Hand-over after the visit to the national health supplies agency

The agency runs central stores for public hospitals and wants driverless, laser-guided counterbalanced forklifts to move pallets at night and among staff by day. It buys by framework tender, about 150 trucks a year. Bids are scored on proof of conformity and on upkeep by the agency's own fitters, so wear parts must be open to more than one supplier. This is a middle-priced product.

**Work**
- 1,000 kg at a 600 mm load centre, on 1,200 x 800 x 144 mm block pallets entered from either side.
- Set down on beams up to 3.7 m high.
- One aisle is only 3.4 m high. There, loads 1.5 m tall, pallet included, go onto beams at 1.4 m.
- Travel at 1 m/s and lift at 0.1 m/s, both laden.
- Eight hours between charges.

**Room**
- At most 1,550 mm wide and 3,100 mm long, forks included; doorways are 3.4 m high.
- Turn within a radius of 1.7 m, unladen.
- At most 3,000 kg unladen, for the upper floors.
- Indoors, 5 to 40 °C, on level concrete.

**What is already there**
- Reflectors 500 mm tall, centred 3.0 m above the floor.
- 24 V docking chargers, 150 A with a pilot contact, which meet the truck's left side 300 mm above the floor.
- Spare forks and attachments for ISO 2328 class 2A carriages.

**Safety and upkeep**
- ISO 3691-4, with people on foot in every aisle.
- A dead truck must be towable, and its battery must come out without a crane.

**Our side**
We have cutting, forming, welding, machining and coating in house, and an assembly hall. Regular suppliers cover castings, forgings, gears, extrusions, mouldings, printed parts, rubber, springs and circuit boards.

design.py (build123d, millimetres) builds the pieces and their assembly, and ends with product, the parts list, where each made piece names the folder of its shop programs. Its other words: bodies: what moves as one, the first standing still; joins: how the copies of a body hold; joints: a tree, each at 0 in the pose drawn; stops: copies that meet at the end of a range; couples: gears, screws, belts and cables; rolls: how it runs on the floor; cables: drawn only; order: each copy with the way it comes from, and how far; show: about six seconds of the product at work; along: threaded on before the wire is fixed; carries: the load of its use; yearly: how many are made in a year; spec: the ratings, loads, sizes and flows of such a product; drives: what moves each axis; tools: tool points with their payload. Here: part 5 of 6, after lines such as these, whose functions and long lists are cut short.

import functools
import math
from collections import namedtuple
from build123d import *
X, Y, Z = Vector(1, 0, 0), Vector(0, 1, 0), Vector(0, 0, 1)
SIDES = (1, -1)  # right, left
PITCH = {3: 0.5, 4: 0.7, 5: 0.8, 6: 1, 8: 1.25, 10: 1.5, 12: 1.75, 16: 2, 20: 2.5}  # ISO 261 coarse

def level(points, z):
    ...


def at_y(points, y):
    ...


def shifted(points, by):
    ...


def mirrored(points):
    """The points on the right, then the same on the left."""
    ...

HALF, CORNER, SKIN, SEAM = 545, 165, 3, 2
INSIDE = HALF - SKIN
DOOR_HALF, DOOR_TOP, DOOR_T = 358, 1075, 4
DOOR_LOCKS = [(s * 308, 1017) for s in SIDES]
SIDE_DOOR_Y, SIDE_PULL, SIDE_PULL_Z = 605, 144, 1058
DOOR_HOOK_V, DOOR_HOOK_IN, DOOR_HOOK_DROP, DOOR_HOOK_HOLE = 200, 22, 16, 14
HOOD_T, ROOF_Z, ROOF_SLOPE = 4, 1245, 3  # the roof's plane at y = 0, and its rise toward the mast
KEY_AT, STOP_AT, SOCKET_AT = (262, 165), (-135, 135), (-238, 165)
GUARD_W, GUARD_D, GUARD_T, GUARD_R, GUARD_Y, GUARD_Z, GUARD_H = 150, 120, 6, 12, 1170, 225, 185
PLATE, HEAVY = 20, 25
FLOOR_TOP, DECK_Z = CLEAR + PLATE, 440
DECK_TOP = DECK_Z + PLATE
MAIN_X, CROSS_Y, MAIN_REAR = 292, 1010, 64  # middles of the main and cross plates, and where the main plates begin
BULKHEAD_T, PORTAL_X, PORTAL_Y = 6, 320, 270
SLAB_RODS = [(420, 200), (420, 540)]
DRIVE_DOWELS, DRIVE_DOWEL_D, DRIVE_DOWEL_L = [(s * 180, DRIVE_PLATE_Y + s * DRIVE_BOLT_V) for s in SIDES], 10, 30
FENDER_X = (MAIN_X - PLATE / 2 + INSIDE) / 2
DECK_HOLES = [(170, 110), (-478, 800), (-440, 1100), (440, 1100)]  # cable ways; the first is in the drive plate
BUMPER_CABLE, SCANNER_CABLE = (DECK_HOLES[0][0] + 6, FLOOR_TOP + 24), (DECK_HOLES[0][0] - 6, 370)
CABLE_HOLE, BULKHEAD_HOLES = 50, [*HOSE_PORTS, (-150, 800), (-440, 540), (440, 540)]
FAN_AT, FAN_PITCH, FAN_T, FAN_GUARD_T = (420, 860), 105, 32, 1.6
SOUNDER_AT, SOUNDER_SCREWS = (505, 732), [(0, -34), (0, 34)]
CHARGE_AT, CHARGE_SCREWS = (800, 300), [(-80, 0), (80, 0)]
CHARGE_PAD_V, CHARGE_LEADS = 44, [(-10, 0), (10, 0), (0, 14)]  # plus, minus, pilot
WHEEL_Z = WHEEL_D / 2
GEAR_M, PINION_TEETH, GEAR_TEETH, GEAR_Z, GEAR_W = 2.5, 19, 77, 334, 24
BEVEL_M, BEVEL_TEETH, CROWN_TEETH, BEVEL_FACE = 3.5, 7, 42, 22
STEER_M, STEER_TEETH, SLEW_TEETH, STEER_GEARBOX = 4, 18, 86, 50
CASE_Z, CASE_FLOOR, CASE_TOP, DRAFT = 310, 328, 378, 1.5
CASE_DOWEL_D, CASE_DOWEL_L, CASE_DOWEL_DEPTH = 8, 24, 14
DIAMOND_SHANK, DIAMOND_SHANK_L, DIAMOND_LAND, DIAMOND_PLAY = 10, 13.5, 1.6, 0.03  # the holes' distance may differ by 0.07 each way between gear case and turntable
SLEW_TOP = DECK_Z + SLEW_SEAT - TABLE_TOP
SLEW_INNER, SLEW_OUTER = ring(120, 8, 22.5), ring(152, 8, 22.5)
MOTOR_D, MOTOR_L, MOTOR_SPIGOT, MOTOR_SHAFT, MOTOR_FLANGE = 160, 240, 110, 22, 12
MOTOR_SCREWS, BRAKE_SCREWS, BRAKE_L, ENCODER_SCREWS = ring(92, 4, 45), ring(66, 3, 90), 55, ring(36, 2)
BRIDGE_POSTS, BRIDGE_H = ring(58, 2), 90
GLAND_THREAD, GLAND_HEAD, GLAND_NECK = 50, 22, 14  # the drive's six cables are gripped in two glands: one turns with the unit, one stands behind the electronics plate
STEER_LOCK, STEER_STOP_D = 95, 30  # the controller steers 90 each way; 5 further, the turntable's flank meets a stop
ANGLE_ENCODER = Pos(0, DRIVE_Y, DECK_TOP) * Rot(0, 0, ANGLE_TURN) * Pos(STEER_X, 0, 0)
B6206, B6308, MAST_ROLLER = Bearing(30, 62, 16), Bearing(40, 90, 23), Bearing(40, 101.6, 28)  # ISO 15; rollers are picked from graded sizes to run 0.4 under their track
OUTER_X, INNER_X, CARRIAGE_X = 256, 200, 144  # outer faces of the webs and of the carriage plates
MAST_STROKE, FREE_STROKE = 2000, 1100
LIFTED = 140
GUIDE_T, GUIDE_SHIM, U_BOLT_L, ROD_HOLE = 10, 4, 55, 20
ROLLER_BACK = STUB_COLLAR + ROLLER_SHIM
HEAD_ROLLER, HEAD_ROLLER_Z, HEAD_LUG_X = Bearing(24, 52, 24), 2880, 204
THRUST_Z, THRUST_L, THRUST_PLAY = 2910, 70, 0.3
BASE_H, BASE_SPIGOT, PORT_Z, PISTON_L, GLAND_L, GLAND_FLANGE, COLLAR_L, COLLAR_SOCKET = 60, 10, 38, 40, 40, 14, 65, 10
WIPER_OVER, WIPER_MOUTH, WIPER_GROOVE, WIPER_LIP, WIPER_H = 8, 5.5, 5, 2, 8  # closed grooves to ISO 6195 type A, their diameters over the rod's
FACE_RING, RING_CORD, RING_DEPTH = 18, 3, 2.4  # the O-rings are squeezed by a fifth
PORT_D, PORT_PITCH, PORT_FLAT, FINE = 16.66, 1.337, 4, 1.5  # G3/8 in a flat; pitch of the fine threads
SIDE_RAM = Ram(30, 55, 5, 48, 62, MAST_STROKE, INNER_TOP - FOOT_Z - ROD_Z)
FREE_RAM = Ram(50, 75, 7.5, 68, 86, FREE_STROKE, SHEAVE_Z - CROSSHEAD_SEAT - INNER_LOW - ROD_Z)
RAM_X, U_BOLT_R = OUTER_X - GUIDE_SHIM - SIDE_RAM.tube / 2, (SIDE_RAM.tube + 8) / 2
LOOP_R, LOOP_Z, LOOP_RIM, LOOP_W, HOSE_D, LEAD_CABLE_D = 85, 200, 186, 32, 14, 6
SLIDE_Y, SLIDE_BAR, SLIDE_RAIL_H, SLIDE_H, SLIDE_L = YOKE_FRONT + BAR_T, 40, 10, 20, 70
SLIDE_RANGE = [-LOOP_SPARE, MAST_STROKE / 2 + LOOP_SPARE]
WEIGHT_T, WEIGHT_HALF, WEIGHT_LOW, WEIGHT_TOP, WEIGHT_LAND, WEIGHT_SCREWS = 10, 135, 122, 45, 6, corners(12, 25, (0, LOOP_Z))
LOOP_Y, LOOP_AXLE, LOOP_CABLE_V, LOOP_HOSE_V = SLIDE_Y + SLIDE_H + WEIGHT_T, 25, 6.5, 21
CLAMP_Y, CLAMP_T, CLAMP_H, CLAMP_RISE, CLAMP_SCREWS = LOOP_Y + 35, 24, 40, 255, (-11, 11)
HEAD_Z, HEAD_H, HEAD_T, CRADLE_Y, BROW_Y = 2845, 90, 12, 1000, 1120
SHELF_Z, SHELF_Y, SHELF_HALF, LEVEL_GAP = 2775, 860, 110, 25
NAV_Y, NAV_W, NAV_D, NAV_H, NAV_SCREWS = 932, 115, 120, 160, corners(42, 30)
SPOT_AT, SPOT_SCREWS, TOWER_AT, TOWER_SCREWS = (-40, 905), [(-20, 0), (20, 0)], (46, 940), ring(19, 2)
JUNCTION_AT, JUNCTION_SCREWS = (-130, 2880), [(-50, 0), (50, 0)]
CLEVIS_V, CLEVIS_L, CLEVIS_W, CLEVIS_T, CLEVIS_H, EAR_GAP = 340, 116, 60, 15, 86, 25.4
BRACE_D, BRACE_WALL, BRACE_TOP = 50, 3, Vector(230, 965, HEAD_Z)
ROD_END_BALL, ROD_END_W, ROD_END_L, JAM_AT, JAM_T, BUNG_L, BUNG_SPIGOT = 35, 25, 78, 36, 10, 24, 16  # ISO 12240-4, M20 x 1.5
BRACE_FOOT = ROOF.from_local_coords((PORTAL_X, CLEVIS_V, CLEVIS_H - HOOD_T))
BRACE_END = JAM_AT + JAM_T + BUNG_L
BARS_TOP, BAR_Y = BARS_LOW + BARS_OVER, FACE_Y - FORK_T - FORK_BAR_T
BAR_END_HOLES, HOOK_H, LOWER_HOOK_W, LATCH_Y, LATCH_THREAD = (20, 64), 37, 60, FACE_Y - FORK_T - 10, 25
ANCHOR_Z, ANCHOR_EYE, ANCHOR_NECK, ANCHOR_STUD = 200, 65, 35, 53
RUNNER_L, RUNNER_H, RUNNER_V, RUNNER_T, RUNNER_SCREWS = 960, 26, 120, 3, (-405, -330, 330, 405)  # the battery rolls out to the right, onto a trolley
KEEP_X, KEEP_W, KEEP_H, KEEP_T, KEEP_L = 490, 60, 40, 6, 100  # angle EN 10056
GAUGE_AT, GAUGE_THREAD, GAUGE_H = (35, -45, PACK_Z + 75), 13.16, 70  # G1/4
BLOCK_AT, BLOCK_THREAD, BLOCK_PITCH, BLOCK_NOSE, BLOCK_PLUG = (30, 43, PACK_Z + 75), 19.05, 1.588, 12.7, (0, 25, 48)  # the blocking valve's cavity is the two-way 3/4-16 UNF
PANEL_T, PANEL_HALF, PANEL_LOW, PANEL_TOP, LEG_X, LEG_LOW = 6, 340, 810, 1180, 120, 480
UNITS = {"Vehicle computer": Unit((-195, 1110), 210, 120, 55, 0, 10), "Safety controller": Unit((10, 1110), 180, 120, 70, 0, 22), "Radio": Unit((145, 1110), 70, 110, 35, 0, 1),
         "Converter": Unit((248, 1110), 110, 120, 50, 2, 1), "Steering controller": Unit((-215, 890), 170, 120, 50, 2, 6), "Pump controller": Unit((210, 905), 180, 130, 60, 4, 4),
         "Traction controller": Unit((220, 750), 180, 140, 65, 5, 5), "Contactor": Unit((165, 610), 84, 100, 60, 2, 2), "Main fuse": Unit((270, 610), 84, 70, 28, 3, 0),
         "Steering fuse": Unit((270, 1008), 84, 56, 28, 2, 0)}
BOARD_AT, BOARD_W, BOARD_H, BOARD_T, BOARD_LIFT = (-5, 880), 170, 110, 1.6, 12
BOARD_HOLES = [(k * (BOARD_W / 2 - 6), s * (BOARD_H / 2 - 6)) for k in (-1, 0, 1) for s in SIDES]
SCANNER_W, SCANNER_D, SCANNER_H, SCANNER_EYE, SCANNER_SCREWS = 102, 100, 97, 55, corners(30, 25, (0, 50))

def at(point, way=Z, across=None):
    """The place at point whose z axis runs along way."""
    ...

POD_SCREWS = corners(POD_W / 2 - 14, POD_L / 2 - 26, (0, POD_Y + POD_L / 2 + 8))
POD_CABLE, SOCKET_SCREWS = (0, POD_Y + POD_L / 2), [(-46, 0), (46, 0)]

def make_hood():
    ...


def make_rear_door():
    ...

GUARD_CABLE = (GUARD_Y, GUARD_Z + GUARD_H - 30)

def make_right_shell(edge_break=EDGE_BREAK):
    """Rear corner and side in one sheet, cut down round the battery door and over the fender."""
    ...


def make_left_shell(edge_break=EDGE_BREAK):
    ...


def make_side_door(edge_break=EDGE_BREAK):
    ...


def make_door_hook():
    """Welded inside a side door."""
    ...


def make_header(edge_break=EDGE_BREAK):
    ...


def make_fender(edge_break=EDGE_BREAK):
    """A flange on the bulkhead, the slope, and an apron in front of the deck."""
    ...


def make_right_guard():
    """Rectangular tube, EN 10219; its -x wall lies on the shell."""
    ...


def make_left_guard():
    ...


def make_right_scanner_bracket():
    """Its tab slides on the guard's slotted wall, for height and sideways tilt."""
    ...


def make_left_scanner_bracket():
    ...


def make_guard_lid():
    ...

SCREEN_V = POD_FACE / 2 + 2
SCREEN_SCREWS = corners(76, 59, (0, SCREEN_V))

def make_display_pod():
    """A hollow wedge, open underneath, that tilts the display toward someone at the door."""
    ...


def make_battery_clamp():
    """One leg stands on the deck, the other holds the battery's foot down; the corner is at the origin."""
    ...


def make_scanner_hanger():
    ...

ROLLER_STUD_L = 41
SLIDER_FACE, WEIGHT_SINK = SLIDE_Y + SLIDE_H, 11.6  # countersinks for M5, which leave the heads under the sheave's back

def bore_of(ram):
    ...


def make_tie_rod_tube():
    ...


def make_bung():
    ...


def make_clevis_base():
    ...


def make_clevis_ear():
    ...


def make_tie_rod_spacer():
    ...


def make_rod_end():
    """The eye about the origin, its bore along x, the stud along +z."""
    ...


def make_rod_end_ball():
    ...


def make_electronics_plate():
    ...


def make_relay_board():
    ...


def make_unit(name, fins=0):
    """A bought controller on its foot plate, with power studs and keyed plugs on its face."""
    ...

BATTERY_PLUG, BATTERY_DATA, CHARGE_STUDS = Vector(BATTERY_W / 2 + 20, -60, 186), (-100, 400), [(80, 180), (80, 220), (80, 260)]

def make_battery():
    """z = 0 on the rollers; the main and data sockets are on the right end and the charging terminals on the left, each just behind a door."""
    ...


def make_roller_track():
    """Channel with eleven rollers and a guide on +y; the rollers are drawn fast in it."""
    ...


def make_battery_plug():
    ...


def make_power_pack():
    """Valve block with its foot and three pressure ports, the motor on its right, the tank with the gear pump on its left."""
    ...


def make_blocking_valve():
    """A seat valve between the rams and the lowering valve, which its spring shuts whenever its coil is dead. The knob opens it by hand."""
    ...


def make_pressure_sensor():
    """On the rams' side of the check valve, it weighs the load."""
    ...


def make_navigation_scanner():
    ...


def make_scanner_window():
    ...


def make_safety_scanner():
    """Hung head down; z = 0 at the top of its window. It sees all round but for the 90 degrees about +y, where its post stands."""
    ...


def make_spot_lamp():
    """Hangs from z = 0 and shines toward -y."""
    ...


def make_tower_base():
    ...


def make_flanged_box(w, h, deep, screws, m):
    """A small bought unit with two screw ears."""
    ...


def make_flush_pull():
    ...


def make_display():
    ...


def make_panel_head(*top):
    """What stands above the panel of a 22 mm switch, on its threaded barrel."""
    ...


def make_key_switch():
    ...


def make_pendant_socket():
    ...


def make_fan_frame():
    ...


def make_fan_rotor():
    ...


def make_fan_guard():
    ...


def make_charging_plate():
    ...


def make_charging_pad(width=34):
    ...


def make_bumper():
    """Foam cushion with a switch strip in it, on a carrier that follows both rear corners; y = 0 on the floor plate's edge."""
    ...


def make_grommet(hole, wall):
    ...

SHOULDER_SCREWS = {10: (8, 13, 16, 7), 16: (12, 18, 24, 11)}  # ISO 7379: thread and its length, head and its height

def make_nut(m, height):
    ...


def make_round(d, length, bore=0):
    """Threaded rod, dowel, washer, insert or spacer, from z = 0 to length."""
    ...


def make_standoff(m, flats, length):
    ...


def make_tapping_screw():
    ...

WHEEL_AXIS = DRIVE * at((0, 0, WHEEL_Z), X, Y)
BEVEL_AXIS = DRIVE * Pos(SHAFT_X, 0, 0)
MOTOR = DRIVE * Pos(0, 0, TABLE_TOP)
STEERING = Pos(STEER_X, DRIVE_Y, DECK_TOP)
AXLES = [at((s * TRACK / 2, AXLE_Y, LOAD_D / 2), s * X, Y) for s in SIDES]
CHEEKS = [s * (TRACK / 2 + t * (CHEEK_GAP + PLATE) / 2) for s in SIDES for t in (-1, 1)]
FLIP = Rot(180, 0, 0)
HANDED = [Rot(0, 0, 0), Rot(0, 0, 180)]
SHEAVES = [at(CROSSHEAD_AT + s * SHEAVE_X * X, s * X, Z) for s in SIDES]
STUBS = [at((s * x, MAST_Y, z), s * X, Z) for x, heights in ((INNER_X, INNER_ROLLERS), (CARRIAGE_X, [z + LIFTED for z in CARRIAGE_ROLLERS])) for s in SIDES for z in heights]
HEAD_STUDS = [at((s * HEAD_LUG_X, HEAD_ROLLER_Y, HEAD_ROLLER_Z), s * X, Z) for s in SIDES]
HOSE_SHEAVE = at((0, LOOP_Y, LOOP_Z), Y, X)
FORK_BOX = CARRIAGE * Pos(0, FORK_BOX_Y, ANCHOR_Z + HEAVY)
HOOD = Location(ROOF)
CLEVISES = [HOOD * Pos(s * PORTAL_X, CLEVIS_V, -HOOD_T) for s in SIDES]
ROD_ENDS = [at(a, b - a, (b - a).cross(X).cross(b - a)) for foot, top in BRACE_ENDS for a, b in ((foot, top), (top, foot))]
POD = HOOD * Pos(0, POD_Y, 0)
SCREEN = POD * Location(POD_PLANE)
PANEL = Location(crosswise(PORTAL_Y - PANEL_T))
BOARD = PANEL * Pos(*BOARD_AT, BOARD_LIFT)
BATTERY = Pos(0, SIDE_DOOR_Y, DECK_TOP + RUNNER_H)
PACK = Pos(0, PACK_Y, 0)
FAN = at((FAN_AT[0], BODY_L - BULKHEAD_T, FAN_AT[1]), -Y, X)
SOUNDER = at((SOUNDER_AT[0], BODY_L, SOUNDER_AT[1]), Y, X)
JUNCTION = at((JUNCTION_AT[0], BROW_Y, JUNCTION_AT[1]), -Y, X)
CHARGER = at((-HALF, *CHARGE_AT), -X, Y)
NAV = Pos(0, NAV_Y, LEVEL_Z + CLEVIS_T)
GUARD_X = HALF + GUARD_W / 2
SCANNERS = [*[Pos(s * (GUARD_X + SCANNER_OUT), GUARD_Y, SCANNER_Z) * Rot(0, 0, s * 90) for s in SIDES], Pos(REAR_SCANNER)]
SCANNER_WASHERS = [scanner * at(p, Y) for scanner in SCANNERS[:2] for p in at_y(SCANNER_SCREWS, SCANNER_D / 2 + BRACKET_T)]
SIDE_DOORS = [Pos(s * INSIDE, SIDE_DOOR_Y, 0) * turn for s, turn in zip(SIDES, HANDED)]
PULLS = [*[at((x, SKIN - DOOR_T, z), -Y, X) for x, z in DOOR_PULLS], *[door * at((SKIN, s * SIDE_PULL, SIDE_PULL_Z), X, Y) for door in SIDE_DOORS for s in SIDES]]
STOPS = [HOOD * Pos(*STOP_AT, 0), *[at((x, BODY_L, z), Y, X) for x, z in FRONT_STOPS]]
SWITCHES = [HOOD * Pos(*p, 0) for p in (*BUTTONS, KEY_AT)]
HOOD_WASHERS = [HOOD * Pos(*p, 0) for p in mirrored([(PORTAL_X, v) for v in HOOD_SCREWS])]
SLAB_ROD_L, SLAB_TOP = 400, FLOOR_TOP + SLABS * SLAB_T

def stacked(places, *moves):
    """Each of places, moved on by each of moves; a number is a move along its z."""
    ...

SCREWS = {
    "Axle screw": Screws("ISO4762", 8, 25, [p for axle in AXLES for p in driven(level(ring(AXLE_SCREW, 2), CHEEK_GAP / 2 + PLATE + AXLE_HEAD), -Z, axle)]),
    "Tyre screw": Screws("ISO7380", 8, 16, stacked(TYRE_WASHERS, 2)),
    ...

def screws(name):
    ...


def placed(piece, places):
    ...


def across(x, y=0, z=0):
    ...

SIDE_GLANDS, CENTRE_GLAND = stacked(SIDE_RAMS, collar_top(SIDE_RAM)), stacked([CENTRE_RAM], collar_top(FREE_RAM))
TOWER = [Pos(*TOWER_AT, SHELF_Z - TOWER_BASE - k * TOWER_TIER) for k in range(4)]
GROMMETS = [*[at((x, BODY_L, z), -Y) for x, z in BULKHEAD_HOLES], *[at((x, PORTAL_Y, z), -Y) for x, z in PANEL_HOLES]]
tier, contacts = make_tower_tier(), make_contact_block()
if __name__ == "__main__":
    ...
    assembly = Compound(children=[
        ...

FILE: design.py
        NAV * make_navigation_scanner(),  # Navigation scanner-1
        NAV * Pos(0, -4, NAV_H) * make_scanner_window(),  # Scanner window-1
        Pos(*SPOT_AT, SHELF_Z) * make_spot_lamp(),  # Spot lamp-1
        Pos(*TOWER_AT, SHELF_Z) * make_tower_base(),  # Tower base-1
        TOWER[0] * tier,  # Green tier-1
        TOWER[1] * tier,  # Red tier-1
        TOWER[2] * tier,  # Amber tier-1
        TOWER[3] * tier,  # White tier-1
        *placed(make_flanged_box(116, 60, 35, JUNCTION_SCREWS, 5), [JUNCTION, FORK_BOX]),  # Junction box
        *placed(make_clevis_base(), CLEVISES),  # Clevis base
        *placed(make_clevis_ear(), stacked(CLEVISES, *across((EAR_GAP + HEAD_T) / 2))),  # Clevis ear
        *placed(make_tie_rod_tube(), stacked(ROD_ENDS[::2], BRACE_END)),  # Tie rod tube
        *placed(make_bung(), stacked(ROD_ENDS, JAM_AT + JAM_T)),  # Bung
        *placed(make_nut(20, JAM_T), stacked(ROD_ENDS, JAM_AT)),  # Jam nut
        *placed(make_rod_end(), ROD_ENDS),  # Rod end
        *placed(make_rod_end_ball(), [at(end.position, X) for end in ROD_ENDS]),  # Rod end ball
        *placed(make_tie_rod_spacer(), [at((s * OUTER_X, BRACE_TOP.Y, HEAD_Z), -s * X) for s in SIDES]),  # Tie rod spacer
        *placed(make_nut(20, 18), [at((s * x, p.Y, p.Z), -s * X) for p, x in ((BRACE_FOOT, PORTAL_X - EAR_GAP / 2 - HEAD_T), (BRACE_TOP, BRACE_TOP.X - ROD_END_W / 2)) for s in SIDES]),  # Tie rod nut

        PACK * make_power_pack(),  # Power pack-1
        PACK * Pos(GAUGE_AT) * make_pressure_sensor(),  # Pressure sensor-1
        PACK * Pos(BLOCK_AT) * make_blocking_valve(),  # Blocking valve-1
        *placed(make_roller_track(), [Pos(0, SIDE_DOOR_Y + s * RUNNER_V, DECK_TOP) * turn for s, turn in zip(SIDES, HANDED)]),  # Roller track
        *placed(make_battery_clamp(), [place * turn * Rot(0, 180, 0) for place, turn in zip(across(KEEP_X, SIDE_DOOR_Y, DECK_TOP + KEEP_H), HANDED)]),  # Battery clamp
        BATTERY * make_battery(),  # Battery-1
        BATTERY * Pos(BATTERY_PLUG) * Rot(0, 90, 0) * make_battery_plug(),  # Battery plug-1
        Pos() * make_electronics_plate(),  # Electronics plate-1
        PANEL * Pos(*UNITS["Vehicle computer"].at, 0) * make_unit("Vehicle computer", 5),  # Vehicle computer-1
        PANEL * Pos(*UNITS["Safety controller"].at, 0) * make_unit("Safety controller"),  # Safety controller-1
        PANEL * Pos(*UNITS["Radio"].at, 0) * make_unit("Radio"),  # Radio-1
        PANEL * Pos(*UNITS["Converter"].at, 0) * make_unit("Converter"),  # Converter-1
        PANEL * Pos(*UNITS["Steering controller"].at, 0) * make_unit("Steering controller"),  # Steering controller-1
        PANEL * Pos(*UNITS["Pump controller"].at, 0) * make_unit("Pump controller"),  # Pump controller-1
        PANEL * Pos(*UNITS["Traction controller"].at, 0) * make_unit("Traction controller"),  # Traction controller-1
        PANEL * Pos(*UNITS["Contactor"].at, 0) * make_unit("Contactor"),  # Contactor-1
        PANEL * Pos(*UNITS["Main fuse"].at, 0) * make_unit("Main fuse"),  # Main fuse-1
        PANEL * Pos(*UNITS["Steering fuse"].at, 0) * make_unit("Steering fuse"),  # Steering fuse-1
        BOARD * make_relay_board(),  # Relay board-1
        *placed(make_standoff(3, 5.5, BOARD_LIFT), [BOARD * Pos(*p, -BOARD_LIFT) for p in BOARD_HOLES]),  # Standoff
        *placed(make_grommet(CABLE_HOLE, PANEL_T), GROMMETS),  # Grommet
        *placed(make_grommet(CABLE_HOLE, PLATE), [*[Pos(*p, DECK_Z) for p in DECK_HOLES], *[at((x - PLATE / 2, *GUARD_CABLE), X) for x in CHEEKS]]),  # Chassis grommet
        *placed(make_grommet(22, SKIN + GUARD_T), [at((s * INSIDE, *GUARD_CABLE), s * X) for s in SIDES]),  # Guard grommet
        *placed(make_grommet(22, SKIN), [at(p, -Y) for p in at_y([BUMPER_CABLE, SCANNER_CABLE], MAIN_REAR)]),  # Bay grommet
        FAN * make_fan_frame(),  # Fan frame-1
        FAN * make_fan_rotor(),  # Fan rotor-1
        FAN * Pos(0, 0, FAN_T) * make_fan_guard(),  # Fan guard-1
        SOUNDER * make_flanged_box(66, 82, 58, SOUNDER_SCREWS, 4),  # Sounder-1
        Pos() * make_scanner_hanger(),  # Scanner hanger-1
        *placed(make_safety_scanner(), SCANNERS),  # Safety scanner
        Pos(GUARD_X, GUARD_Y, GUARD_Z) * make_right_scanner_bracket(),  # Right scanner bracket-1
        Pos(-GUARD_X, GUARD_Y, GUARD_Z) * make_left_scanner_bracket(),  # Left scanner bracket-1
        *placed(make_round(12, 1.6, 6.4), SCANNER_WASHERS),  # Scanner washer
        Pos(0, SKIN, 0) * make_bumper(),  # Bumper-1
        Pos() * make_right_shell(),  # Right shell-1
        Pos() * make_left_shell(),  # Left shell-1
        Pos() * make_header(),  # Header-1
        *placed(make_side_door(), SIDE_DOORS),  # Side door
        *placed(make_door_hook(), stacked(SIDE_DOORS, *[Pos(0, s * DOOR_HOOK_V, 0) for s in SIDES])),  # Door hook
        *placed(make_fender(), across(FENDER_X)),  # Fender
        Pos(GUARD_X, GUARD_Y, GUARD_Z) * make_right_guard(),  # Right guard-1
        Pos(-GUARD_X, GUARD_Y, GUARD_Z) * make_left_guard(),  # Left guard-1
        *placed(make_guard_lid(), across(GUARD_X, GUARD_Y, GUARD_Z + GUARD_H)),  # Guard lid
        CHARGER * make_charging_plate(),  # Charging plate-1
        *placed(make_charging_pad(), [CHARGER * Pos(0, s * CHARGE_PAD_V, 16) for s in SIDES]),  # Charging pad
        CHARGER * Pos(0, 0, 16) * make_charging_pad(14),  # Pilot pad-1
        Pos() * make_rear_door(),  # Rear door-1
        *placed(make_round(24, 2, 8.4), [at((x, SKIN - DOOR_T, z), -Y) for x, z in DOOR_LOCKS]),  # Door washer
        *placed(make_flush_pull(), PULLS),  # Flush pull
        Pos() * make_hood(),  # Hood-1
        *placed(make_round(18, 1.6, 6.4), HOOD_WASHERS),  # Hood washer
        POD * make_display_pod(),  # Display pod-1
        *placed(make_round(6, -9.5, 5), [HOOD * Pos(*p, 0) * FLIP for p in POD_SCREWS]),  # Pod insert
        SCREEN * Pos(0, SCREEN_V, 0) * make_display(),  # Display-1
        *placed(make_tapping_screw(), [SCREEN * Pos(*p, 5) for p in SCREEN_SCREWS]),  # Display screw
        *placed(make_panel_head((29.5, 0), (29.5, 11, 1), (23, 11), (23, 14, 1), (0, 14)), SWITCHES[:-1]),  # Push button
        SWITCHES[-1] * make_key_switch(),  # Key switch-1
        *placed(contacts, stacked(SWITCHES[:-1], -HOOD_T)),  # Button contacts
        *placed(contacts, stacked(SWITCHES[-1:], -HOOD_T)),  # Key contacts
        *placed(make_panel_head((29.5, 0), (29.5, 11), (18, 11), (18, 16), (30, 18), (30, 26), (22, 31), (0, 31)), STOPS),  # Stop button
        *placed(contacts, [stop * Pos(0, 0, -wall) for stop, wall in zip(STOPS, (HOOD_T, BULKHEAD_T, BULKHEAD_T))]),  # Stop contacts
        HOOD * Pos(*SOCKET_AT, 0) * make_pendant_socket(),  # Pendant socket-1
        *placed(make_nut(5, 4.7), [HOOD * Pos(*p, -HOOD_T) * FLIP for p in shifted(SOCKET_SCREWS, SOCKET_AT)]),  # Socket nut
        *screws("Axle screw"),  # Axle screw
        *screws("Tyre screw"),  # Tyre screw
        *screws("Drive guard screw"),  # Drive guard screw
        *screws("Cover screw"),  # Cover screw
        *screws("Shaft end screw"),  # Shaft end screw
        *screws("Wheel bolt"),  # Wheel bolt
        *screws("Case bolt"),  # Case bolt
        *screws("Turntable screw"),  # Turntable screw
        *screws("Motor screw"),  # Motor screw
        *screws("Brake screw"),  # Brake screw
        *screws("Encoder screw"),  # Encoder screw
        *screws("Ring gear screw"),  # Ring gear screw
        *screws("Slewing race screw"),  # Slewing race screw
        *screws("Drive plate bolt"),  # Drive plate bolt
        *screws("Bridge screw"),  # Bridge screw
        *screws("Cable bracket screw"),  # Cable bracket screw
        *screws("Pinion set screw"),  # Pinion set screw
        *screws("Steering motor screw"),  # Steering motor screw
        *screws("Angle encoder screw"),  # Angle encoder screw
        *screws("Thrust cap screw"),  # Thrust cap screw
        *screws("Rail stop screw"),  # Rail stop screw
        *screws("Piston screw"),  # Piston screw
        *screws("Bleed screw"),  # Bleed screw
        *screws("Side ram screw"),  # Side ram screw
        *screws("Hose rail screw"),  # Hose rail screw
        *screws("Hose stop screw"),  # Hose stop screw
        *screws("Hose weight screw"),  # Hose weight screw
        *screws("Hose clamp screw"),  # Hose clamp screw
        *screws("Centre ram screw"),  # Centre ram screw
        *screws("Crosshead screw"),  # Crosshead screw
        *screws("Keeper screw"),  # Keeper screw
        *screws("Chain switch screw"),  # Chain switch screw
        *screws("Mast bolt"),  # Mast bolt
        *screws("Wire encoder screw"),  # Wire encoder screw
        *screws("Backrest screw"),  # Backrest screw
        *screws("Sensor screw"),  # Sensor screw
        *screws("Sensor bracket screw"),  # Sensor bracket screw
        *screws("Lamp screw"),  # Lamp screw
        *screws("Navigation scanner screw"),  # Navigation scanner screw
        *screws("Levelling screw"),  # Levelling screw
        *screws("Junction screw"),  # Junction screw
        *screws("Clevis screw"),  # Clevis screw
        *screws("Clevis bolt"),  # Clevis bolt
        *screws("Head bolt"),  # Head bolt
        *screws("Pack bolt"),  # Pack bolt
        *screws("Track screw"),  # Track screw
        *screws("Battery bolt"),  # Battery bolt
        *screws("Battery stop screw"),  # Battery stop screw
        *screws("Unit screw"),  # Unit screw
        *screws("Board screw"),  # Board screw
        *screws("Plate screw"),  # Plate screw
        *screws("Fan screw"),  # Fan screw
        *screws("Sounder screw"),  # Sounder screw
        *screws("Scanner screw"),  # Scanner screw
        *screws("Scanner bracket screw"),  # Scanner bracket screw
        *screws("Rear scanner screw"),  # Rear scanner screw
        *screws("Hanger bolt"),  # Hanger bolt
        *screws("Guard screw"),  # Guard screw
        *screws("Charging plate screw"),  # Charging plate screw
        *screws("Shell screw"),  # Shell screw
        *screws("Fender screw"),  # Fender screw
        *screws("Side door screw"),  # Side door screw
        *screws("Door screw"),  # Door screw
        *screws("Bumper screw"),  # Bumper screw
        *screws("Pod screw"),  # Pod screw
        *screws("Socket screw"),  # Socket screw
        *screws("Hood screw"),  # Hood screw
    ])


# ================================================================ the pieces
S355, S235, IRON, GEAR_STEEL, TOUGH, C45, BRONZE = ("structural steel S355", "mild steel S235", "ductile iron", "case-hardening steel 16MnCr5", "alloy steel 42CrMo4", "steel C45", "phosphor bronze")
RED, BLACK, GREY, FRAME = "#b5122a paint", "#1c1c1c paint", "#9a9a96 paint", "#3a3d40 paint"
MADE = {
    (S355, FRAME): ["Floor plate", "Deck", "Main plate", "Cross plate", "Outrigger plate", "Wheel cheek", "Portal", "Steering stop", "Turntable", "Load hub", "Drive plate", "Drive frame", "Tow eye", "Mast pin"],
    (S235, FRAME): ["Door post", "Sill post", "Door ledge", "Shell boss", "Drive guard", "Hoop", "Counterweight", "Scanner hanger", "Battery clamp", "Jack pad"],
    (S235, RED): ["Bulkhead", "Gusset", "Right shell", "Left shell", "Header", "Side door", "Door hook", "Fender", "Right guard", "Left guard", "Guard lid", "Tie rod tube"],
    (S355, RED): ["Bung"],
    (S355, BLACK): ["Outer rail", "Inner rail", "Mast lug", "Foot yoke", "Upper yoke", "Ram guide", "Head cheek", "Brow plate", "Cradle", "Shelf", "Foot plate", "Anchor tie", "Top tie", "Roller stub",
                    "Side base", "Side tube", "Side collar", "Centre base", "Centre tube", "Centre collar", "Carriage plate", "Fork bar", "Lower fork bar", "Anchor plate", "Roller lug"],
    (S235, BLACK): ["Hose bar", "Hose bracket", "Hose weight", "Hose keeper", "Chain keeper", "Sensor bracket", "Right scanner bracket", "Left scanner bracket"],
    (S235, GREY): ["Backrest wing", "Backrest panel", "Backrest rib"],
    (S355, "zinc steel"): ["Clevis base", "Clevis ear", "Tie rod spacer", "Axle spacer"],
    (S235, "zinc steel"): ["Mast shim", "Guide shim", "Cable bridge", "Cable bracket"],
    (S355, "steel"): ["Shaft spacer", "Setting ring", "Pinion spacer", "End plate", "Cartridge"],
    (C45, "blackened steel"): ["Sheave"],
    (TOUGH, "blackened steel"): ["Crosshead"],
    (TOUGH, "chrome"): ["Side rod", "Centre rod"],
    (TOUGH, "steel"): ["Wheel shaft", "Axle pin"],
    (GEAR_STEEL, "steel"): ["Motor pinion", "Reduction gear", "Steering pinion"],
    (IRON, FRAME): ["Bevel case", "Gear case", "Bearing cover", "Drive hub"],
    ("cast iron", "blackened steel"): ["Side gland", "Centre gland"],
    (BRONZE, "bronze"): ["Thrust cap", "Side piston", "Centre piston"],
    ("aluminium 6061-T6", "aluminium"): ["Electronics plate", "Levelling plate"],
    ("ABS", "#b5122a plastic"): ["Hood", "Rear door"],
    ("acetal (POM)", "black plastic"): ["Hose sheave"],
    ("PA12", "black plastic"): ["Display pod"],
    ("FR4", "green plastic"): ["Relay board"],
}
pieces = {name: {"folder": name.lower().replace(" ", "_"), "material": material, "finish": finish} for (material, finish), names in MADE.items() for name in names}


def threads(spots, way, d, length, pitch=None, male=False):
    return [{"male": male, "d": d, "pitch": pitch or PITCH[d], "from": list(p), "to": list(Vector(p) + way * length)} for p in spots]


def buy(name, material, finish, parts, **more):
    """One bought unit; parts gives the grams of each of its pieces, or grams and threads."""
    for piece, part in parts.items():
        grams, tapped = part if isinstance(part, tuple) else (part, None)
        pieces[piece] = {"bought": name, "material": material, "finish": finish, "grams": grams, **({"threads": tapped} if tapped else {}), **more}


# The rated load takes 86 bar in free lift and 102 on the side rams. The safety controller stops the lift a tenth over it;
# the relief valve opens under 1,490 kg at most, and the truck would tip at 2,180.
WORKING_BAR, RELIEF_BAR, PUMP_FLOW = 110, 120, 10e6 / 60  # mm3 a second
ORIGIN = [(0, 0, 0)]
pieces["Floor plate"]["threads"] = threads(level(mirrored(SLAB_RODS), FLOOR_TOP), -Z, 20, PLATE)
for size, ram in (("Side", SIDE_RAM), ("Centre", FREE_RAM)):
    pieces[f"{size} gland"]["threads"] = threads([(0, 0, -8)], -Z, ram.thread, GLAND_L - 8, FINE, True)
    pieces[f"{size} collar"]["threads"] = threads([(0, 0, -RING_DEPTH)], -Z, ram.thread, GLAND_L - RING_DEPTH, FINE)
    pieces[f"{size} O-ring"] = {"bought": f"ORING {ram.thread}x{RING_CORD}"}
    buy(f"hydraulic rod seal, U-cup {ram.rod} x {ram.rod + 10} x 7, 400 bar", "TPU", "blue rubber", {f"{size} rod seal": ram.rod / 7})
    buy(f"snap-in rod wiper {ram.rod} x {ram.rod + WIPER_OVER} x {WIPER_GROOVE} / {WIPER_H}, for an ISO 6195 type A groove", "rubber NBR", "black rubber", {f"{size} wiper": ram.rod / 12})
pieces |= {name: {"bought": f"{kind.standard} M{kind.m}x{kind.length}", "finish": "zinc steel"} for name, kind in SCREWS.items()}
for name, finish in (("Shell screw", RED), ("Side door screw", RED), ("Scanner bracket screw", RED), ("Rear scanner screw", "zinc steel")):
    buy("flanged button screw ISO 7380-2, M6 x 12", C45, finish, {name: (4, threads(ORIGIN, -Z, 6, 12, male=True))})
for name in ("Fender screw", "Hood screw"):
    pieces[name]["finish"] = RED
for name in ("Door screw", "Socket screw"):
    pieces[name]["finish"] = "blackened steel"
pieces |= {name: {"bought": standard} for name, standard in {
    "Counterweight stud": f"ROD M20x{SLAB_ROD_L}", "Counterweight washer": "ISO7089 M20", "Counterweight nut": "ISO4032 M20", "Case dowel": f"ISO2338 {CASE_DOWEL_D}x{CASE_DOWEL_L}", "Anchor nut": "ISO4032 M16", "Anchor lock nut": "ISO4035 M16",
    "Jam nut": "ISO4035 M20x1.5", "Tie rod nut": "ISO4032 M20", "Socket nut": "ISO4032 M5", "Levelling nut": "ISO4032 M8", "Drive guard washer": "ISO7089 M6",
    "U-bolt washer": "ISO7089 M8", "U-bolt nut": "ISO4032 M8", "Head roller nut": "ISO4035 M20x1.5", "Thrust nut": "ISO4035 M16x1.5",
    "Drive plate dowel": f"ISO2338 {DRIVE_DOWEL_D}x{DRIVE_DOWEL_L}", "Scanner washer": "ISO7089 M6", "Rail stop washer": "ISO7089 M10", "Piston O-ring": f"ORING {FACE_RING}x{RING_CORD}", "Pod insert": "INSERT M5x9.5", "Display screw": "TAPPING 2.9x13"}.items()}
RACE, PLASTIC, ALLOY = "bearing steel 100Cr6", "PC-ABS", "aluminium A380"
buy("press-on tyre 250 x 100 x 200, antistatic polyurethane 93 Shore A on a steel band, 1,900 kg", "polyurethane on steel", "#2a2a2a plastic", {"Load tyre": 4300})
buy("press-on tyre 300 x 90 x 250, antistatic polyurethane 93 Shore A on a steel band, 2,100 kg", "polyurethane on steel", "#2a2a2a plastic", {"Drive tyre": 4900})
buy("ball bearing 6308-2RS, 40 x 90 x 23", RACE, "steel", {"Load bearing outer": 350, "Load bearing inner": 280})
buy("ball bearing 6206-2RS, 30 x 62 x 16", RACE, "steel", {"Sheave bearing outer": 110, "Sheave bearing inner": 90})
buy("mast roller, sealed ball bearing 40 x 101.6 x 28", RACE, "blackened steel", {"Mast roller": 750, "Mast roller inner": 450})
buy("shim rings DIN 988 40 x 50, a pack picked to suit, 2 thick as drawn", C45, "steel", {"Roller shim": 11})
buy("shim rings DIN 988 85 x 105, a pack picked to suit, 1 thick as drawn", C45, "steel", {"Cartridge shim": 23})
buy("stud track roller 52 x 24, sealed, with eccentric collar, M20 x 1.5", RACE, "blackened steel", {"Head roller": 210, "Head roller stud": (260, threads([(0, 0, HEAVY - 4)], Z, 20, ROLLER_STUD_L - HEAVY + 4, FINE, True))})
buy("thrust screw M16 x 1.5 x 70 with a bronze pad", C45, "blackened steel", {"Thrust screw": (100, threads(ORIGIN, -Z, 16, THRUST_L, FINE, True))})
buy("U-bolt M8 for a 55 tube", S235, "blackened steel", {"U-bolt": (82, threads([(0, s * U_BOLT_R, 0) for s in SIDES], X, 8, U_BOLT_L, male=True))})
buy("bonded seal M6, 6.7 x 11 x 1, nitrile, 400 bar", S235, "zinc steel", {"Bleed seal": 0.4})
for name, d, length, grams in (("Rod screw", 16, HEAVY, 88), ("Hose sheave screw", 10, LOOP_AXLE, 29)):
    m, thread = SHOULDER_SCREWS[d][:2]
    buy(f"shoulder screw ISO 7379, {d} x {length}, M{m}", TOUGH, "blackened steel", {name: (grams, threads(ORIGIN, -Z, m, thread, male=True))})
buy("dry-running linear slide 24 x 10, rail 1,180 long, with one carriage", "aluminium 6063-T6", "black paint", {"Hose rail": 600, "Hose slider": (110, threads(at_y(WEIGHT_SCREWS, SLIDER_FACE), -Y, 5, 8))})
buy("spacer sleeve 16 x 8.4 x 35", S235, "blackened steel", {"Keeper spacer": 40})
buy("safety limit switch with sprung roller lever, 2 NO held closed by the taut chain, 24 V, M12 socket", "zinc", "black paint", {"Chain switch": 190, "Chain switch lever": 30})
buy("split clamp for a 14 hose and a 6 cable, with M6 inserts", "PA6", "black plastic", {"Hose clamp": (50, threads([(-CLAMP_T / 2, CLAMP_Y, z) for z in CLAMP_SCREWS], X, 6, CLAMP_T))})
buy("taper roller bearing 30208, 40 x 80 x 19.75", RACE, "steel", {"Wheel bearing cup": 139, "Wheel bearing cone": 281})
buy("taper roller bearing 30206, 30 x 62 x 17.25", RACE, "steel", {"Pinion bearing cup": 78, "Pinion bearing cone": 152})
buy("spiral bevel reducer set 7:42, module 3.5, case-hardened and lapped as a pair", GEAR_STEEL, "steel",
    {"Bevel pinion": (820, threads([(0, 0, GEAR_Z + GEAR_W - 0.5 - WHEEL_Z)], -Z, 12, 26)), "Crown wheel": 2500})
buy(f"diamond locating pin, hardened and ground, shank {DIAMOND_SHANK} m6, head {CASE_DOWEL_D} e7, {CASE_DOWEL_L} long", RACE, "steel", {"Diamond pin": 11})
buy("parallel key DIN6885 A 12 x 8 x 70", C45, "steel", {"Crown key": 51})
buy("parallel key DIN6885 A 8 x 7 x 20", C45, "steel", {"Pinion key": 8})
buy("radial lip seal 60 x 80 x 8, NBR", "rubber NBR", "black rubber", {"Wheel seal": 39})
buy("hydraulic piston seal, U-cup 60 x 50 x 7, 400 bar", "TPU", "blue rubber", {"Piston seal": 6})
buy("rubber-covered end cap 80 x 10, nbr", "rubber NBR", "black rubber", {"End cap": 45})
buy("screw plug DIN 908 M16 x 1.5 with seal", S235, "zinc steel", {"Drain plug": (24, threads(ORIGIN, -Z, 16, 12, FINE, True))})
buy("breather plug M16 x 1.5 with seal and sintered filter", "brass C360", "brass", {"Breather plug": (24, threads(ORIGIN, -Z, 16, 12, FINE, True))})
buy("shaft circlip DIN 471 22 x 1.2, groove 21 x 1.3", "spring steel", "blackened steel", {"Pinion circlip": 1.5}, flexible=True)
buy("shaft circlip DIN 471 30 x 1.5, groove 28.6 x 1.6", "spring steel", "blackened steel", {"Sheave circlip": 3.2}, flexible=True)
buy("AC traction motor 24 V 2 kW, 9.5 N m, 2,000 rpm, with thermistor", ALLOY, "aluminium", {"Traction motor": (17000, threads(level(BRAKE_SCREWS, MOTOR_L), -Z, 6, 14)), "Traction rotor": 7500})
buy("spring-applied brake 32 N m, 24 V 40 W, bore 20, 148 x 64, with steel flange and latching hand release", S235, "zinc steel",
    {"Brake": (4930, threads(level(ENCODER_SCREWS, BRAKE_L), -Z, 4, 10) + threads(level(BRIDGE_POSTS, BRAKE_L), -Z, 6, 12)), "Brake disc": 415, "Brake lever": 240})
buy("hexagon standoff M6 x 90, male-female", S235, "zinc steel", {"Bridge post": (60, threads(ORIGIN, -Z, 6, 9, male=True) + threads([(0, 0, BRIDGE_H)], -Z, 6, 11))})
buy("split cable gland M50 x 1.5 with lock nut, and a strain-relief insert for 3 x 10 and 3 x 6", "PA6", "black plastic",
    {"Cable gland": (85, threads(ORIGIN, -Z, GLAND_THREAD, GLAND_NECK, FINE, True)), "Gland nut": (10, threads(ORIGIN, Z, GLAND_THREAD, 7, FINE))})
buy("hollow-shaft safety encoder, 1,024 pulses, two outputs, 24 V 1 W", ALLOY, "black plastic", {"Motor encoder": 220, "Encoder disc": 40})
buy("four-point slewing bearing 210 x 352 x 45, sealed, 86 outside teeth of module 4", TOUGH, "steel", {"Slewing gear": 8200, "Slewing race": (6900, threads(level(SLEW_INNER, SLEW_TOP), -Z, 10, 26))})
buy(f"servo gear motor 24 V 400 W, 1.27 N m, planetary gearbox {STEER_GEARBOX}:1, multi-turn encoder, second shaft end with a 10 hexagon socket", ALLOY, "black paint", {"Steering motor": 6500, "Steering shaft": 700})
buy("absolute safety encoder for slewing rings, multi-turn, 24 V 2 W, with an 18-tooth measuring gear of module 4", ALLOY, "aluminium", {"Angle encoder": 700, "Measuring gear": 110})
pieces["Measuring gear"] |= {"finish": "black plastic", "material": "PA6"}
buy("hose-burst valve elbow G3/8, 25 l/min, 350 bar", S235, "zinc steel", {"Burst valve": (170, threads(ORIGIN, -Z, PORT_D, 12, PORT_PITCH, True))})
buy("leaf chain anchor M16 for BL 534", TOUGH, "blackened steel", {"Chain anchor": (300, threads([(0, 0, ANCHOR_NECK)], -Z, 16, ANCHOR_NECK + ANCHOR_STUD, male=True))})
buy("forged sensor fork ISO 2328 class 2A, 1,150 x 100 x 40, 1,250 kg at 600, with a photoelectric tip sensor 24 V 1 W", TOUGH, BLACK,
    {"Fork": (47000, threads([(0, LATCH_Y, BARS_TOP + HOOK_H)], -Z, 20, LATCH_THREAD + 3, FINE)), "Tip sensor": 25})
pieces["Tip sensor"] |= {"finish": "black plastic", "material": PLASTIC}
buy("fork latch for class 2 notches, sprung pin, M20 x 1.5", C45, "blackened steel", {"Fork latch": (190, threads(ORIGIN, -Z, 20, LATCH_THREAD, FINE, True))})
buy("wooden block pallet 1200 x 800 x 144", "pine", "oak", {"Pallet": 24000}, prop=True)
buy("rod end bearing ISO 12240-4, male M20 x 1.5, bore 20", C45, "zinc steel", {"Rod end": (246, threads([(0, 0, 31)], Z, 20, ROD_END_L - 31, FINE, True)), "Rod end ball": 94})
buy(f"hydraulic power pack 24 V 3 kW, 10 l/min, 8 l, with check and proportional lowering valves, a cavity in series with the latter, and a relief valve sealed at {RELIEF_BAR} bar", ALLOY, "aluminium",
    {"Power pack": (31000, threads([GAUGE_AT], -Z, GAUGE_THREAD, 15, PORT_PITCH) + threads([BLOCK_AT], -Z, BLOCK_THREAD, 15, BLOCK_PITCH))})
buy("normally closed solenoid seat valve, cartridge 3/4-16 UNF, 30 l/min, 250 bar, 24 V 18 W, with hand override", S235, "zinc steel",
    {"Blocking valve": (320, threads(ORIGIN, -Z, BLOCK_THREAD, 12, BLOCK_PITCH, True))})
buy("two-channel safety pressure sensor 0 to 250 bar, G1/4, 24 V 1 W", "stainless steel 304", "stainless steel", {"Pressure sensor": (150, threads(ORIGIN, -Z, GAUGE_THREAD, 12, PORT_PITCH, True))})
buy("LiFePO4 traction battery 24 V 360 Ah, 400 A, 800 A for 10 s, with protection (BMS), thermistors, and a charge port behind its own 200 A fuse and pilot-switched contactor", S235, "#3a3d40 paint", {"Battery": 175000})
buy("battery roller track 960 x 26 with side guide, 300 kg", S235, "zinc steel", {"Roller track": 4200})
buy("two-pole battery plug 350 A, 1,000 A for 10 s, keyed and latched", "PA6-GF30", "black plastic", {"Battery plug": 420})
for name, (rating, grams) in {
        "Vehicle computer": ("sealed vehicle computer 24 V 30 W, Ethernet and CAN", 1800), "Safety controller": ("safety controller 24 V 8 W, PL e, 40 inputs, 12 outputs, with speed and position monitor", 900),
        "Radio": ("Wi-Fi client 24 V 5 W", 300), "Converter": ("isolated DC/DC converter 24 V to 24 V, 300 W", 800), "Steering controller": ("steering amplifier 24 V, 20 A rated, 60 A peak, CAN, safe torque off", 900),
        "Pump controller": ("pump motor controller 24 V 250 A, CAN, safe torque off, with valve output", 1600), "Traction controller": ("AC traction inverter 24 V 300 A, CAN, safe torque off, with brake output", 1900),
        "Contactor": ("main contactor 24 V 400 A, coil 15 W, with mirror contact and precharge resistor", 1100), "Main fuse": ("fuse block 48 V with a 355 A slow fuse and a 15 A fused tap", 240),
        "Steering fuse": ("fuse 40 A 48 V in its holder", 120)}.items():
    buy(rating, ALLOY, "black plastic", {name: grams})
buy("hexagon standoff M3 x 12, male-female", "brass C360", "brass", {"Standoff": (2.5, threads(ORIGIN, -Z, 3, 6, male=True) + threads([(0, 0, BOARD_LIFT)], -Z, 3, 8))})
buy("rubber grommet for a 50 hole in 6 plate", "rubber EPDM", "black rubber", {"Grommet": 9})
buy("rubber grommet for a 50 hole in 20 plate", "rubber EPDM", "black rubber", {"Chassis grommet": 18})
buy("rubber grommet for a 22 hole in 9 plate", "rubber EPDM", "black rubber", {"Guard grommet": 4})
buy("rubber grommet for a 22 hole in 3 plate", "rubber EPDM", "black rubber", {"Bay grommet": 2})
buy("axial fan 120 x 120 x 32, 24 V 5 W, 170 m3/h", "PBT-GF30", "black plastic", {"Fan frame": 130, "Fan rotor": 90})
buy("wire finger guard for a 120 fan", "steel", "zinc steel", {"Fan guard": 28})
buy("travel sounder 24 V 3 W, 90 dB", PLASTIC, "black plastic", {"Sounder": 180})
buy("safety laser scanner 24 V 8 W, 270 degrees, 4 m field", ALLOY, "black plastic", {"Safety scanner": (1200, threads(at_y(SCANNER_SCREWS, SCANNER_D / 2), -Y, 6, 12))})
buy("navigation laser scanner 24 V 36 W, 360 degrees, 70 m on reflectors", ALLOY, "#55b5b8 paint", {"Navigation scanner": (2100, threads(level(NAV_SCREWS, 0), Z, 6, 12)), "Scanner window": 300})
pieces["Scanner window"] |= {"finish": "#20282c plastic", "material": "PC"}
buy("blue warning spot lamp 24 V 6 W", ALLOY, "white paint", {"Spot lamp": (600, threads(level(SPOT_SCREWS, 0), -Z, 5, 12))})
buy("signal tower 60, four tiers, 24 V 8 W", "PC", "white plastic", {"Tower base": (160, threads(level(TOWER_SCREWS, 0), -Z, 5, 12)), "Green tier": 70, "Red tier": 70, "Amber tier": 70, "White tier": 70})
for tier, colour in (("Green", "#2f8a4a"), ("Red", "#c0281e"), ("Amber", "#d99a1e")):
    pieces[f"{tier} tier"]["finish"] = f"{colour} plastic"
buy("junction box with M12 sockets, 24 V and Ethernet", "PA6-GF30", "black plastic", {"Junction box": 260})
buy("photoelectric pallet sensor 24 V 1 W", PLASTIC, "black plastic", {"Pallet sensor": 90})
buy("two-channel safety draw-wire encoder 5 m, 24 V 2 W", ALLOY, "black paint", {"Wire encoder": 1100})
buy("eye screw M6", S235, "zinc steel", {"Wire eye": (16, threads(ORIGIN, -Z, 6, 10, male=True))})
buy("wrap-around safety bumper 1,150 wide, 150 deep, 80 high, foam-filled, with switch strip, 24 V", "rubber EPDM", "black rubber", {"Bumper": 5500})
buy("charging contact plate 24 V 150 A, with a pilot contact", "PA6-GF30", "black plastic", {"Charging plate": (520, threads(level(CHARGE_SCREWS, 0), Z, 6, 12)), "Charging pad": 200, "Pilot pad": 85})
for name in ("Charging pad", "Pilot pad"):
    pieces[name] |= {"finish": "copper", "material": "copper"}
buy("flush pull 114 x 78, push-in", "ABS", "black plastic", {"Flush pull": 45})
buy("touch display 7 inch, 24 V 8 W", PLASTIC, "black plastic", {"Display": 600})
BARREL, RING_NUT = threads(ORIGIN, -Z, 22, 15, FINE, True), threads(ORIGIN, -Z, 22, 15, FINE)
buy("push button 22 mm, 1 NO, 24 V", "PA6", "black plastic", {"Push button": (18, BARREL), "Button contacts": (32, RING_NUT)})
buy("key switch 22 mm with legend ring, off - automatic - manual, 1 NO for the supply and 1 NO + 1 NC for the mode, 24 V 10 A", "PA6", "black plastic", {"Key switch": (60, BARREL), "Key contacts": (32, RING_NUT)})
buy("emergency stop switch for a 22 mm hole, 30 mm head, 2 NC, 24 V 10 A", "PA6", "red plastic", {"Stop button": (28, BARREL), "Stop contacts": (32, RING_NUT)})
buy("panel socket with flap for the hand pendant, 16 pins, 24 V, with two channels each for its enabling switch and stop button", "PA6-GF30", "black plastic", {"Pendant socket": 190})
buy("large washer ISO 7093 M8", "stainless steel 304", "blackened steel", {"Door washer": 6})
buy("large washer ISO 7093 M6", "stainless steel 304", RED, {"Hood washer": 3})
buy("large washer ISO 7093 M8, zinc-plated", S235, "zinc steel", {"Tyre washer": 6})


def one(*names):
    return [f"{name}-1" for name in names]


def nth(name, *numbers):
    return [f"{name}-{n}" for n in numbers]


def first(count, *names):
    return [f"{name}-{n + 1}" for name in names for n in range(count)]


def keepers(wheel):
    return range(4 * wheel - 3, 4 * wheel + 1)


def all_screws(*names):
    return [copy for name in names for copy in first(len(SCREWS[name].places), name)]


# ================================================================ what moves, and what holds
ROLLER_PARTS, ANCHOR_PARTS = ("Roller stub", "Roller shim", "Mast roller inner", "Thrust cap", "Thrust cap screw"), ("Chain anchor", "Anchor nut", "Anchor lock nut")
HANDS = list(enumerate(("right", "left"), 1))
bodies = {
    "chassis": one("Floor plate"),
    "drive unit": one("Bevel case", "Gear case", "Turntable", "Bearing cover", "Wheel seal", "End cap", "Cartridge", "Traction motor", "Brake", "Motor encoder", "Slewing gear", "Drain plug", "Breather plug")
    + one("Brake lever", "Cable bridge", "Cable gland", "Gland nut", "Case dowel", "Diamond pin") + first(2, "Cartridge shim", "Wheel bearing cup", "Pinion bearing cup", "Bridge post")
    + all_screws("Cover screw", "Case bolt", "Turntable screw", "Motor screw", "Brake screw", "Encoder screw", "Ring gear screw", "Bridge screw"),
    "drive wheel": one("Wheel shaft", "Crown key", "Crown wheel", "End plate", "Shaft end screw", "Drive hub", "Drive tyre", "Shaft spacer", "Setting ring") + first(2, "Wheel bearing cone")
    + all_screws("Wheel bolt") + nth("Tyre washer", *keepers(3)) + nth("Tyre screw", *keepers(3)),
    "bevel shaft": one("Bevel pinion", "Pinion key", "Pinion spacer", "Reduction gear") + first(2, "Pinion bearing cone") + ["End plate-2", "Shaft end screw-2"],
    "traction rotor": one("Traction rotor", "Motor pinion", "Pinion circlip", "Brake disc", "Encoder disc"),
    "steering pinion": one("Steering shaft", "Steering pinion", "Pinion set screw"),
    "measuring gear": one("Measuring gear"),
    **{f"{hand} load wheel": nth("Load hub", n) + nth("Load tyre", n) + nth("Load bearing outer", 2 * n - 1, 2 * n) + nth("Tyre washer", *keepers(n)) + nth("Tyre screw", *keepers(n)) for n, hand in HANDS},
    "inner mast": first(2, "Inner rail", "Side rod", "Side piston", "Piston screw", "Rod screw", "Rail stop screw", "Rail stop washer", *ANCHOR_PARTS) + first(4, *ROLLER_PARTS) + ["Burst valve-3", "Hose bracket-2", "Hose clamp-2"] + nth("Hose clamp screw", 3, 4)
    + one("Foot plate", "Anchor tie", "Top tie", "Centre base", "Centre tube", "Centre collar", "Centre gland", "Centre O-ring", "Centre rod seal", "Centre wiper", "Centre ram screw"),
    "crosshead": one("Centre rod", "Centre piston", "Piston seal", "Piston O-ring", "Crosshead", "Crosshead screw", "Chain keeper") + ["Piston screw-3"] + first(4, "Sheave bearing inner")
    + first(2, "Sheave circlip", "Keeper spacer", "Keeper screw"),
    **{f"{hand} sheave": nth("Sheave", n) + nth("Sheave bearing outer", 2 * n - 1, 2 * n) for n, hand in HANDS},

    "carriage": first(2, "Carriage plate", "Fork", "Tip sensor", "Fork latch", "Backrest wing", "Backrest rib", "Chain switch", "Chain switch lever") + ["Junction box-2"] + nth("Junction screw", 3, 4)
    + one("Fork bar", "Lower fork bar", "Anchor plate", "Backrest panel", "Sensor bracket", "Pallet sensor", "Wire eye", "Pallet")
    + [copy for part in ROLLER_PARTS for copy in nth(part, 5, 6, 7, 8)] + [copy for part in ANCHOR_PARTS for copy in nth(part, 3, 4)] + all_screws("Backrest screw", "Sensor screw", "Sensor bracket screw", "Chain switch screw"),
    **{f"mast roller {n}": nth("Mast roller", n) for n in range(1, 9)},
    **{f"{hand} head roller": nth("Head roller", n) for n, hand in HANDS},
    "hose slide": one("Hose slider", "Hose weight", "Hose keeper", "Hose sheave screw") + all_screws("Hose weight screw"),
    "hose sheave": one("Hose sheave"),
    "fan": one("Fan rotor"),
}


def joint(name, kind, on, moves, place, axis, travel=None):
    return {"name": name, "type": kind, "on": on, "moves": moves, "at": list(place.position), "axis": list(axis), **({"range": travel} if travel else {})}


FREE_RANGE = [-LIFTED / 2, FREE_STROKE - LIFTED / 2]
joints = [
    joint("steering", "hinge", "chassis", "drive unit", MOTOR, Z, [-STEER_LOCK, STEER_LOCK]),
    joint("traction", "hinge", "drive unit", "drive wheel", WHEEL_AXIS, X),
    joint("bevel shaft", "hinge", "drive unit", "bevel shaft", BEVEL_AXIS * Pos(0, 0, CASE_Z), Z),
    joint("traction rotor", "hinge", "drive unit", "traction rotor", MOTOR, Z),
    joint("steering pinion", "hinge", "chassis", "steering pinion", STEERING, Z),
    joint("measuring gear", "hinge", "chassis", "measuring gear", ANGLE_ENCODER, Z),
    *[joint(f"{hand} load wheel", "hinge", "chassis", f"{hand} load wheel", AXLES[n - 1], X) for n, hand in HANDS],
    joint("mast lift", "slide", "chassis", "inner mast", SIDE_GLANDS[0], Z, [0, MAST_STROKE]),
    joint("free lift", "slide", "inner mast", "crosshead", CENTRE_GLAND[0], Z, FREE_RANGE),
    joint("carriage", "slide", "inner mast", "carriage", STUBS[4], Z, [2 * end for end in FREE_RANGE]),
    *[joint(f"{hand} sheave", "hinge", "crosshead", f"{hand} sheave", SHEAVES[n - 1], X) for n, hand in HANDS],
    *[joint(f"mast roller {n}", "hinge", "inner mast" if n < 5 else "carriage", f"mast roller {n}", stub * Pos(0, 0, ROLLER_BACK + MAST_ROLLER.width / 2), X) for n, stub in enumerate(STUBS, 1)],
    *[joint(f"{hand} head roller", "hinge", "chassis", f"{hand} head roller", HEAD_STUDS[n - 1] * Pos(0, 0, -HEAD_ROLLER.width / 2), X) for n, hand in HANDS],
    joint("hose slide", "slide", "chassis", "hose slide", Pos(0, SLIDE_Y + SLIDE_RAIL_H, LOOP_Z), Z, SLIDE_RANGE),
    joint("hose sheave", "hinge", "hose slide", "hose sheave", HOSE_SHEAVE * Pos(0, 0, LOOP_AXLE / 2), Y),
    joint("fan", "hinge", "chassis", "fan", FAN, Y),
]
couples = [
    {"follows": "bevel shaft", "drive": "traction", "ratio": CROWN_TEETH / BEVEL_TEETH, "between": one("Bevel pinion", "Crown wheel"), "unit": True},  # spiral teeth, drawn as their pitch cones
    {"follows": "traction rotor", "drive": "bevel shaft", "ratio": -GEAR_TEETH / PINION_TEETH, "between": one("Motor pinion", "Reduction gear")},
    {"follows": "steering pinion", "drive": "steering", "ratio": -SLEW_TEETH / STEER_TEETH, "between": one("Steering pinion", "Slewing gear")},
    {"follows": "measuring gear", "drive": "steering", "ratio": -SLEW_TEETH / STEER_TEETH, "between": one("Measuring gear", "Slewing gear")},
    {"follows": "hose slide", "drive": "mast lift", "ratio": 0.5, "cable": True},
    {"follows": "carriage", "drive": "free lift", "ratio": 2, "cable": True},  # two leaf chains BL 534 over the sheaves, drawn as round cables
]
stops = [
    *[{"joint": "steering", "at": s * STEER_LOCK, "between": ["Turntable-1", f"Steering stop-{n}"]} for n, s in enumerate(SIDES, 1)],
    {"joint": "mast lift", "at": 0, "between": one("Side piston", "Side base")},
    {"joint": "mast lift", "at": MAST_STROKE, "between": one("Side piston", "Side gland")},
    {"joint": "free lift", "at": FREE_RANGE[0], "between": one("Centre piston", "Centre base")},
    {"joint": "free lift", "at": FREE_RANGE[1], "between": one("Centre piston", "Centre gland")},
    *[{"joint": "hose slide", "at": end, "between": ["Hose slider-1", f"Hose stop screw-{n}"]} for n, end in enumerate(SLIDE_RANGE, 1)],
]
# Steering: 1.27 N m through the gear motor's own 50:1 and the ring's 86:18 is 303 N m, and 258 at an efficiency of 0.85.
# The rams have no brake of their own: the power pack's check and blocking valves, and a hose-burst valve on each ram, hold the load
drives = [
    {"joint": "steering", "by": one("Steering motor", "Steering shaft"), "rated": 250, "peak": 600, "speed": 60},
    {"joint": "traction", "by": one("Traction motor", "Traction rotor"), "rated": 220, "peak": 600, "speed": 490, "brake": True},
    *[{"joint": name, "by": one(f"{size} tube", f"{size} piston"), "rated": round(area * WORKING_BAR / 10, -2), "peak": round(area * RELIEF_BAR / 10, -2), "speed": round(PUMP_FLOW / area), "brake": True}
      for name, size, area in (("mast lift", "Side", 2 * math.pi * SIDE_RAM.rod ** 2 / 4), ("free lift", "Centre", math.pi * bore_of(FREE_RAM) ** 2 / 4))],
]


def join(how, these, those):
    """Each of these with its fellow in those; a single copy goes with them all."""
    count = max(len(these), len(those))
    return [[these[k * len(these) // count], those[k * len(those) // count], how] for k in range(count)]


def weld(these, *others):
    return [pair for those in others for pair in join("weld", these, those)]


joins = [
    *weld(one("Floor plate"), first(2, "Main plate"), first(2, "Outrigger plate"), first(2, "Sill post"), one("Cross plate")), *weld(nth("Wheel cheek", 2, 4), first(2, "Shell boss")),
    *weld(one("Deck"), first(2, "Main plate"), first(2, "Outrigger plate"), first(4, "Wheel cheek"), first(2, "Portal"), first(2, "Gusset"), first(2, "Door post"), first(2, "Sill post"), one("Cross plate"), one("Bulkhead")),
    *weld(first(2, "Main plate"), one("Cross plate"), first(2, "Outrigger plate")), *weld(first(4, "Wheel cheek"), first(2, "Outrigger plate")),
    *weld(one("Drive frame"), one("Deck"), first(2, "Main plate"), first(2, "Tow eye")), *weld(first(2, "Main plate"), first(4, "Mast pin")), *weld(one("Floor plate"), first(4, "Jack pad")),
    *weld(one("Drive plate"), first(2, "Steering stop")), *weld(first(2, "Sill post"), first(2, "Door ledge")), *weld(first(2, "Side door"), first(4, "Door hook")),
    *weld(one("Bulkhead"), first(2, "Portal"), first(2, "Gusset"), one("Hoop")), *weld(one("Hoop"), first(2, "Door post")),
    *weld(first(2, "Outer rail"), first(2, "Mast lug"), one("Foot yoke"), one("Upper yoke"), first(4, "Ram guide"), first(2, "Head cheek"), first(2, "Roller lug")),
    *weld(one("Hose bar"), one("Foot yoke", "Upper yoke")), *weld(first(2, "Hose bracket"), one("Upper yoke", "Foot plate")), *weld(one("Hose weight"), one("Hose keeper")),
    *weld(first(2, "Head cheek"), one("Brow plate"), one("Cradle")), *weld(one("Cradle"), one("Shelf")),
    *weld(first(2, "Inner rail"), one("Foot plate"), one("Anchor tie"), one("Top tie"), first(4, "Roller stub")),
    *weld(first(2, "Side tube"), first(2, "Side base"), first(2, "Side collar")), *weld(one("Centre tube"), one("Centre base"), one("Centre collar")),
    *weld(first(2, "Carriage plate"), one("Fork bar"), one("Lower fork bar"), one("Anchor plate"), nth("Roller stub", 5, 6, 7, 8)),
    *weld(one("Backrest panel"), first(2, "Backrest wing"), first(2, "Backrest rib")),
    *weld(first(2, "Clevis base"), first(4, "Clevis ear")), *weld(first(2, "Tie rod tube"), first(4, "Bung")), *weld(one("Right guard", "Left guard"), first(2, "Guard lid")),
    *join("press", first(2, "Load hub"), first(2, "Load tyre")), *join("press", first(2, "Load hub"), first(4, "Load bearing outer")), *join("press", one("Drive hub"), one("Drive tyre")),
    *join("press", first(2, "Sheave"), first(4, "Sheave bearing outer")), *join("press", first(2, "Wheel bearing cup"), one("Bevel case", "Bearing cover")),
    *join("press", first(2, "Pinion bearing cup"), one("Cartridge")), *join("press", one("Wheel seal", "End cap"), one("Bevel case", "Bearing cover")), *join("press", one("Case dowel", "Diamond pin"), one("Gear case")),
    *join("press", first(2, "Drive plate dowel"), one("Drive frame")), *join("press", one("Wheel bearing cone"), one("Wheel shaft")),
    *join("press", one("Encoder disc"), one("Traction rotor")),  # the encoder's own clamp ring grips the shaft
    *join("press", first(4, "Pod insert"), one("Display pod")),  # melted in with a hot tip
    *join("press", first(6, "Flush pull"), one("Rear door") + first(2, "Side door")),  # their own barbs catch behind the panel
    *join("snap", first(2, "Side wiper") + one("Centre wiper"), first(2, "Side gland") + one("Centre gland")),
    *join("press", first(2, "Side rod seal") + one("Centre rod seal", "Piston seal"), first(2, "Side gland") + one("Centre gland", "Centre piston")),  # sprung into closed grooves
    *join("press", one("Battery plug"), one("Battery")),  # pushed in and latched
    *join("press", one("Green tier", "Red tier", "Amber tier", "White tier"), one("Tower base", "Green tier", "Red tier", "Amber tier")),  # bayonets
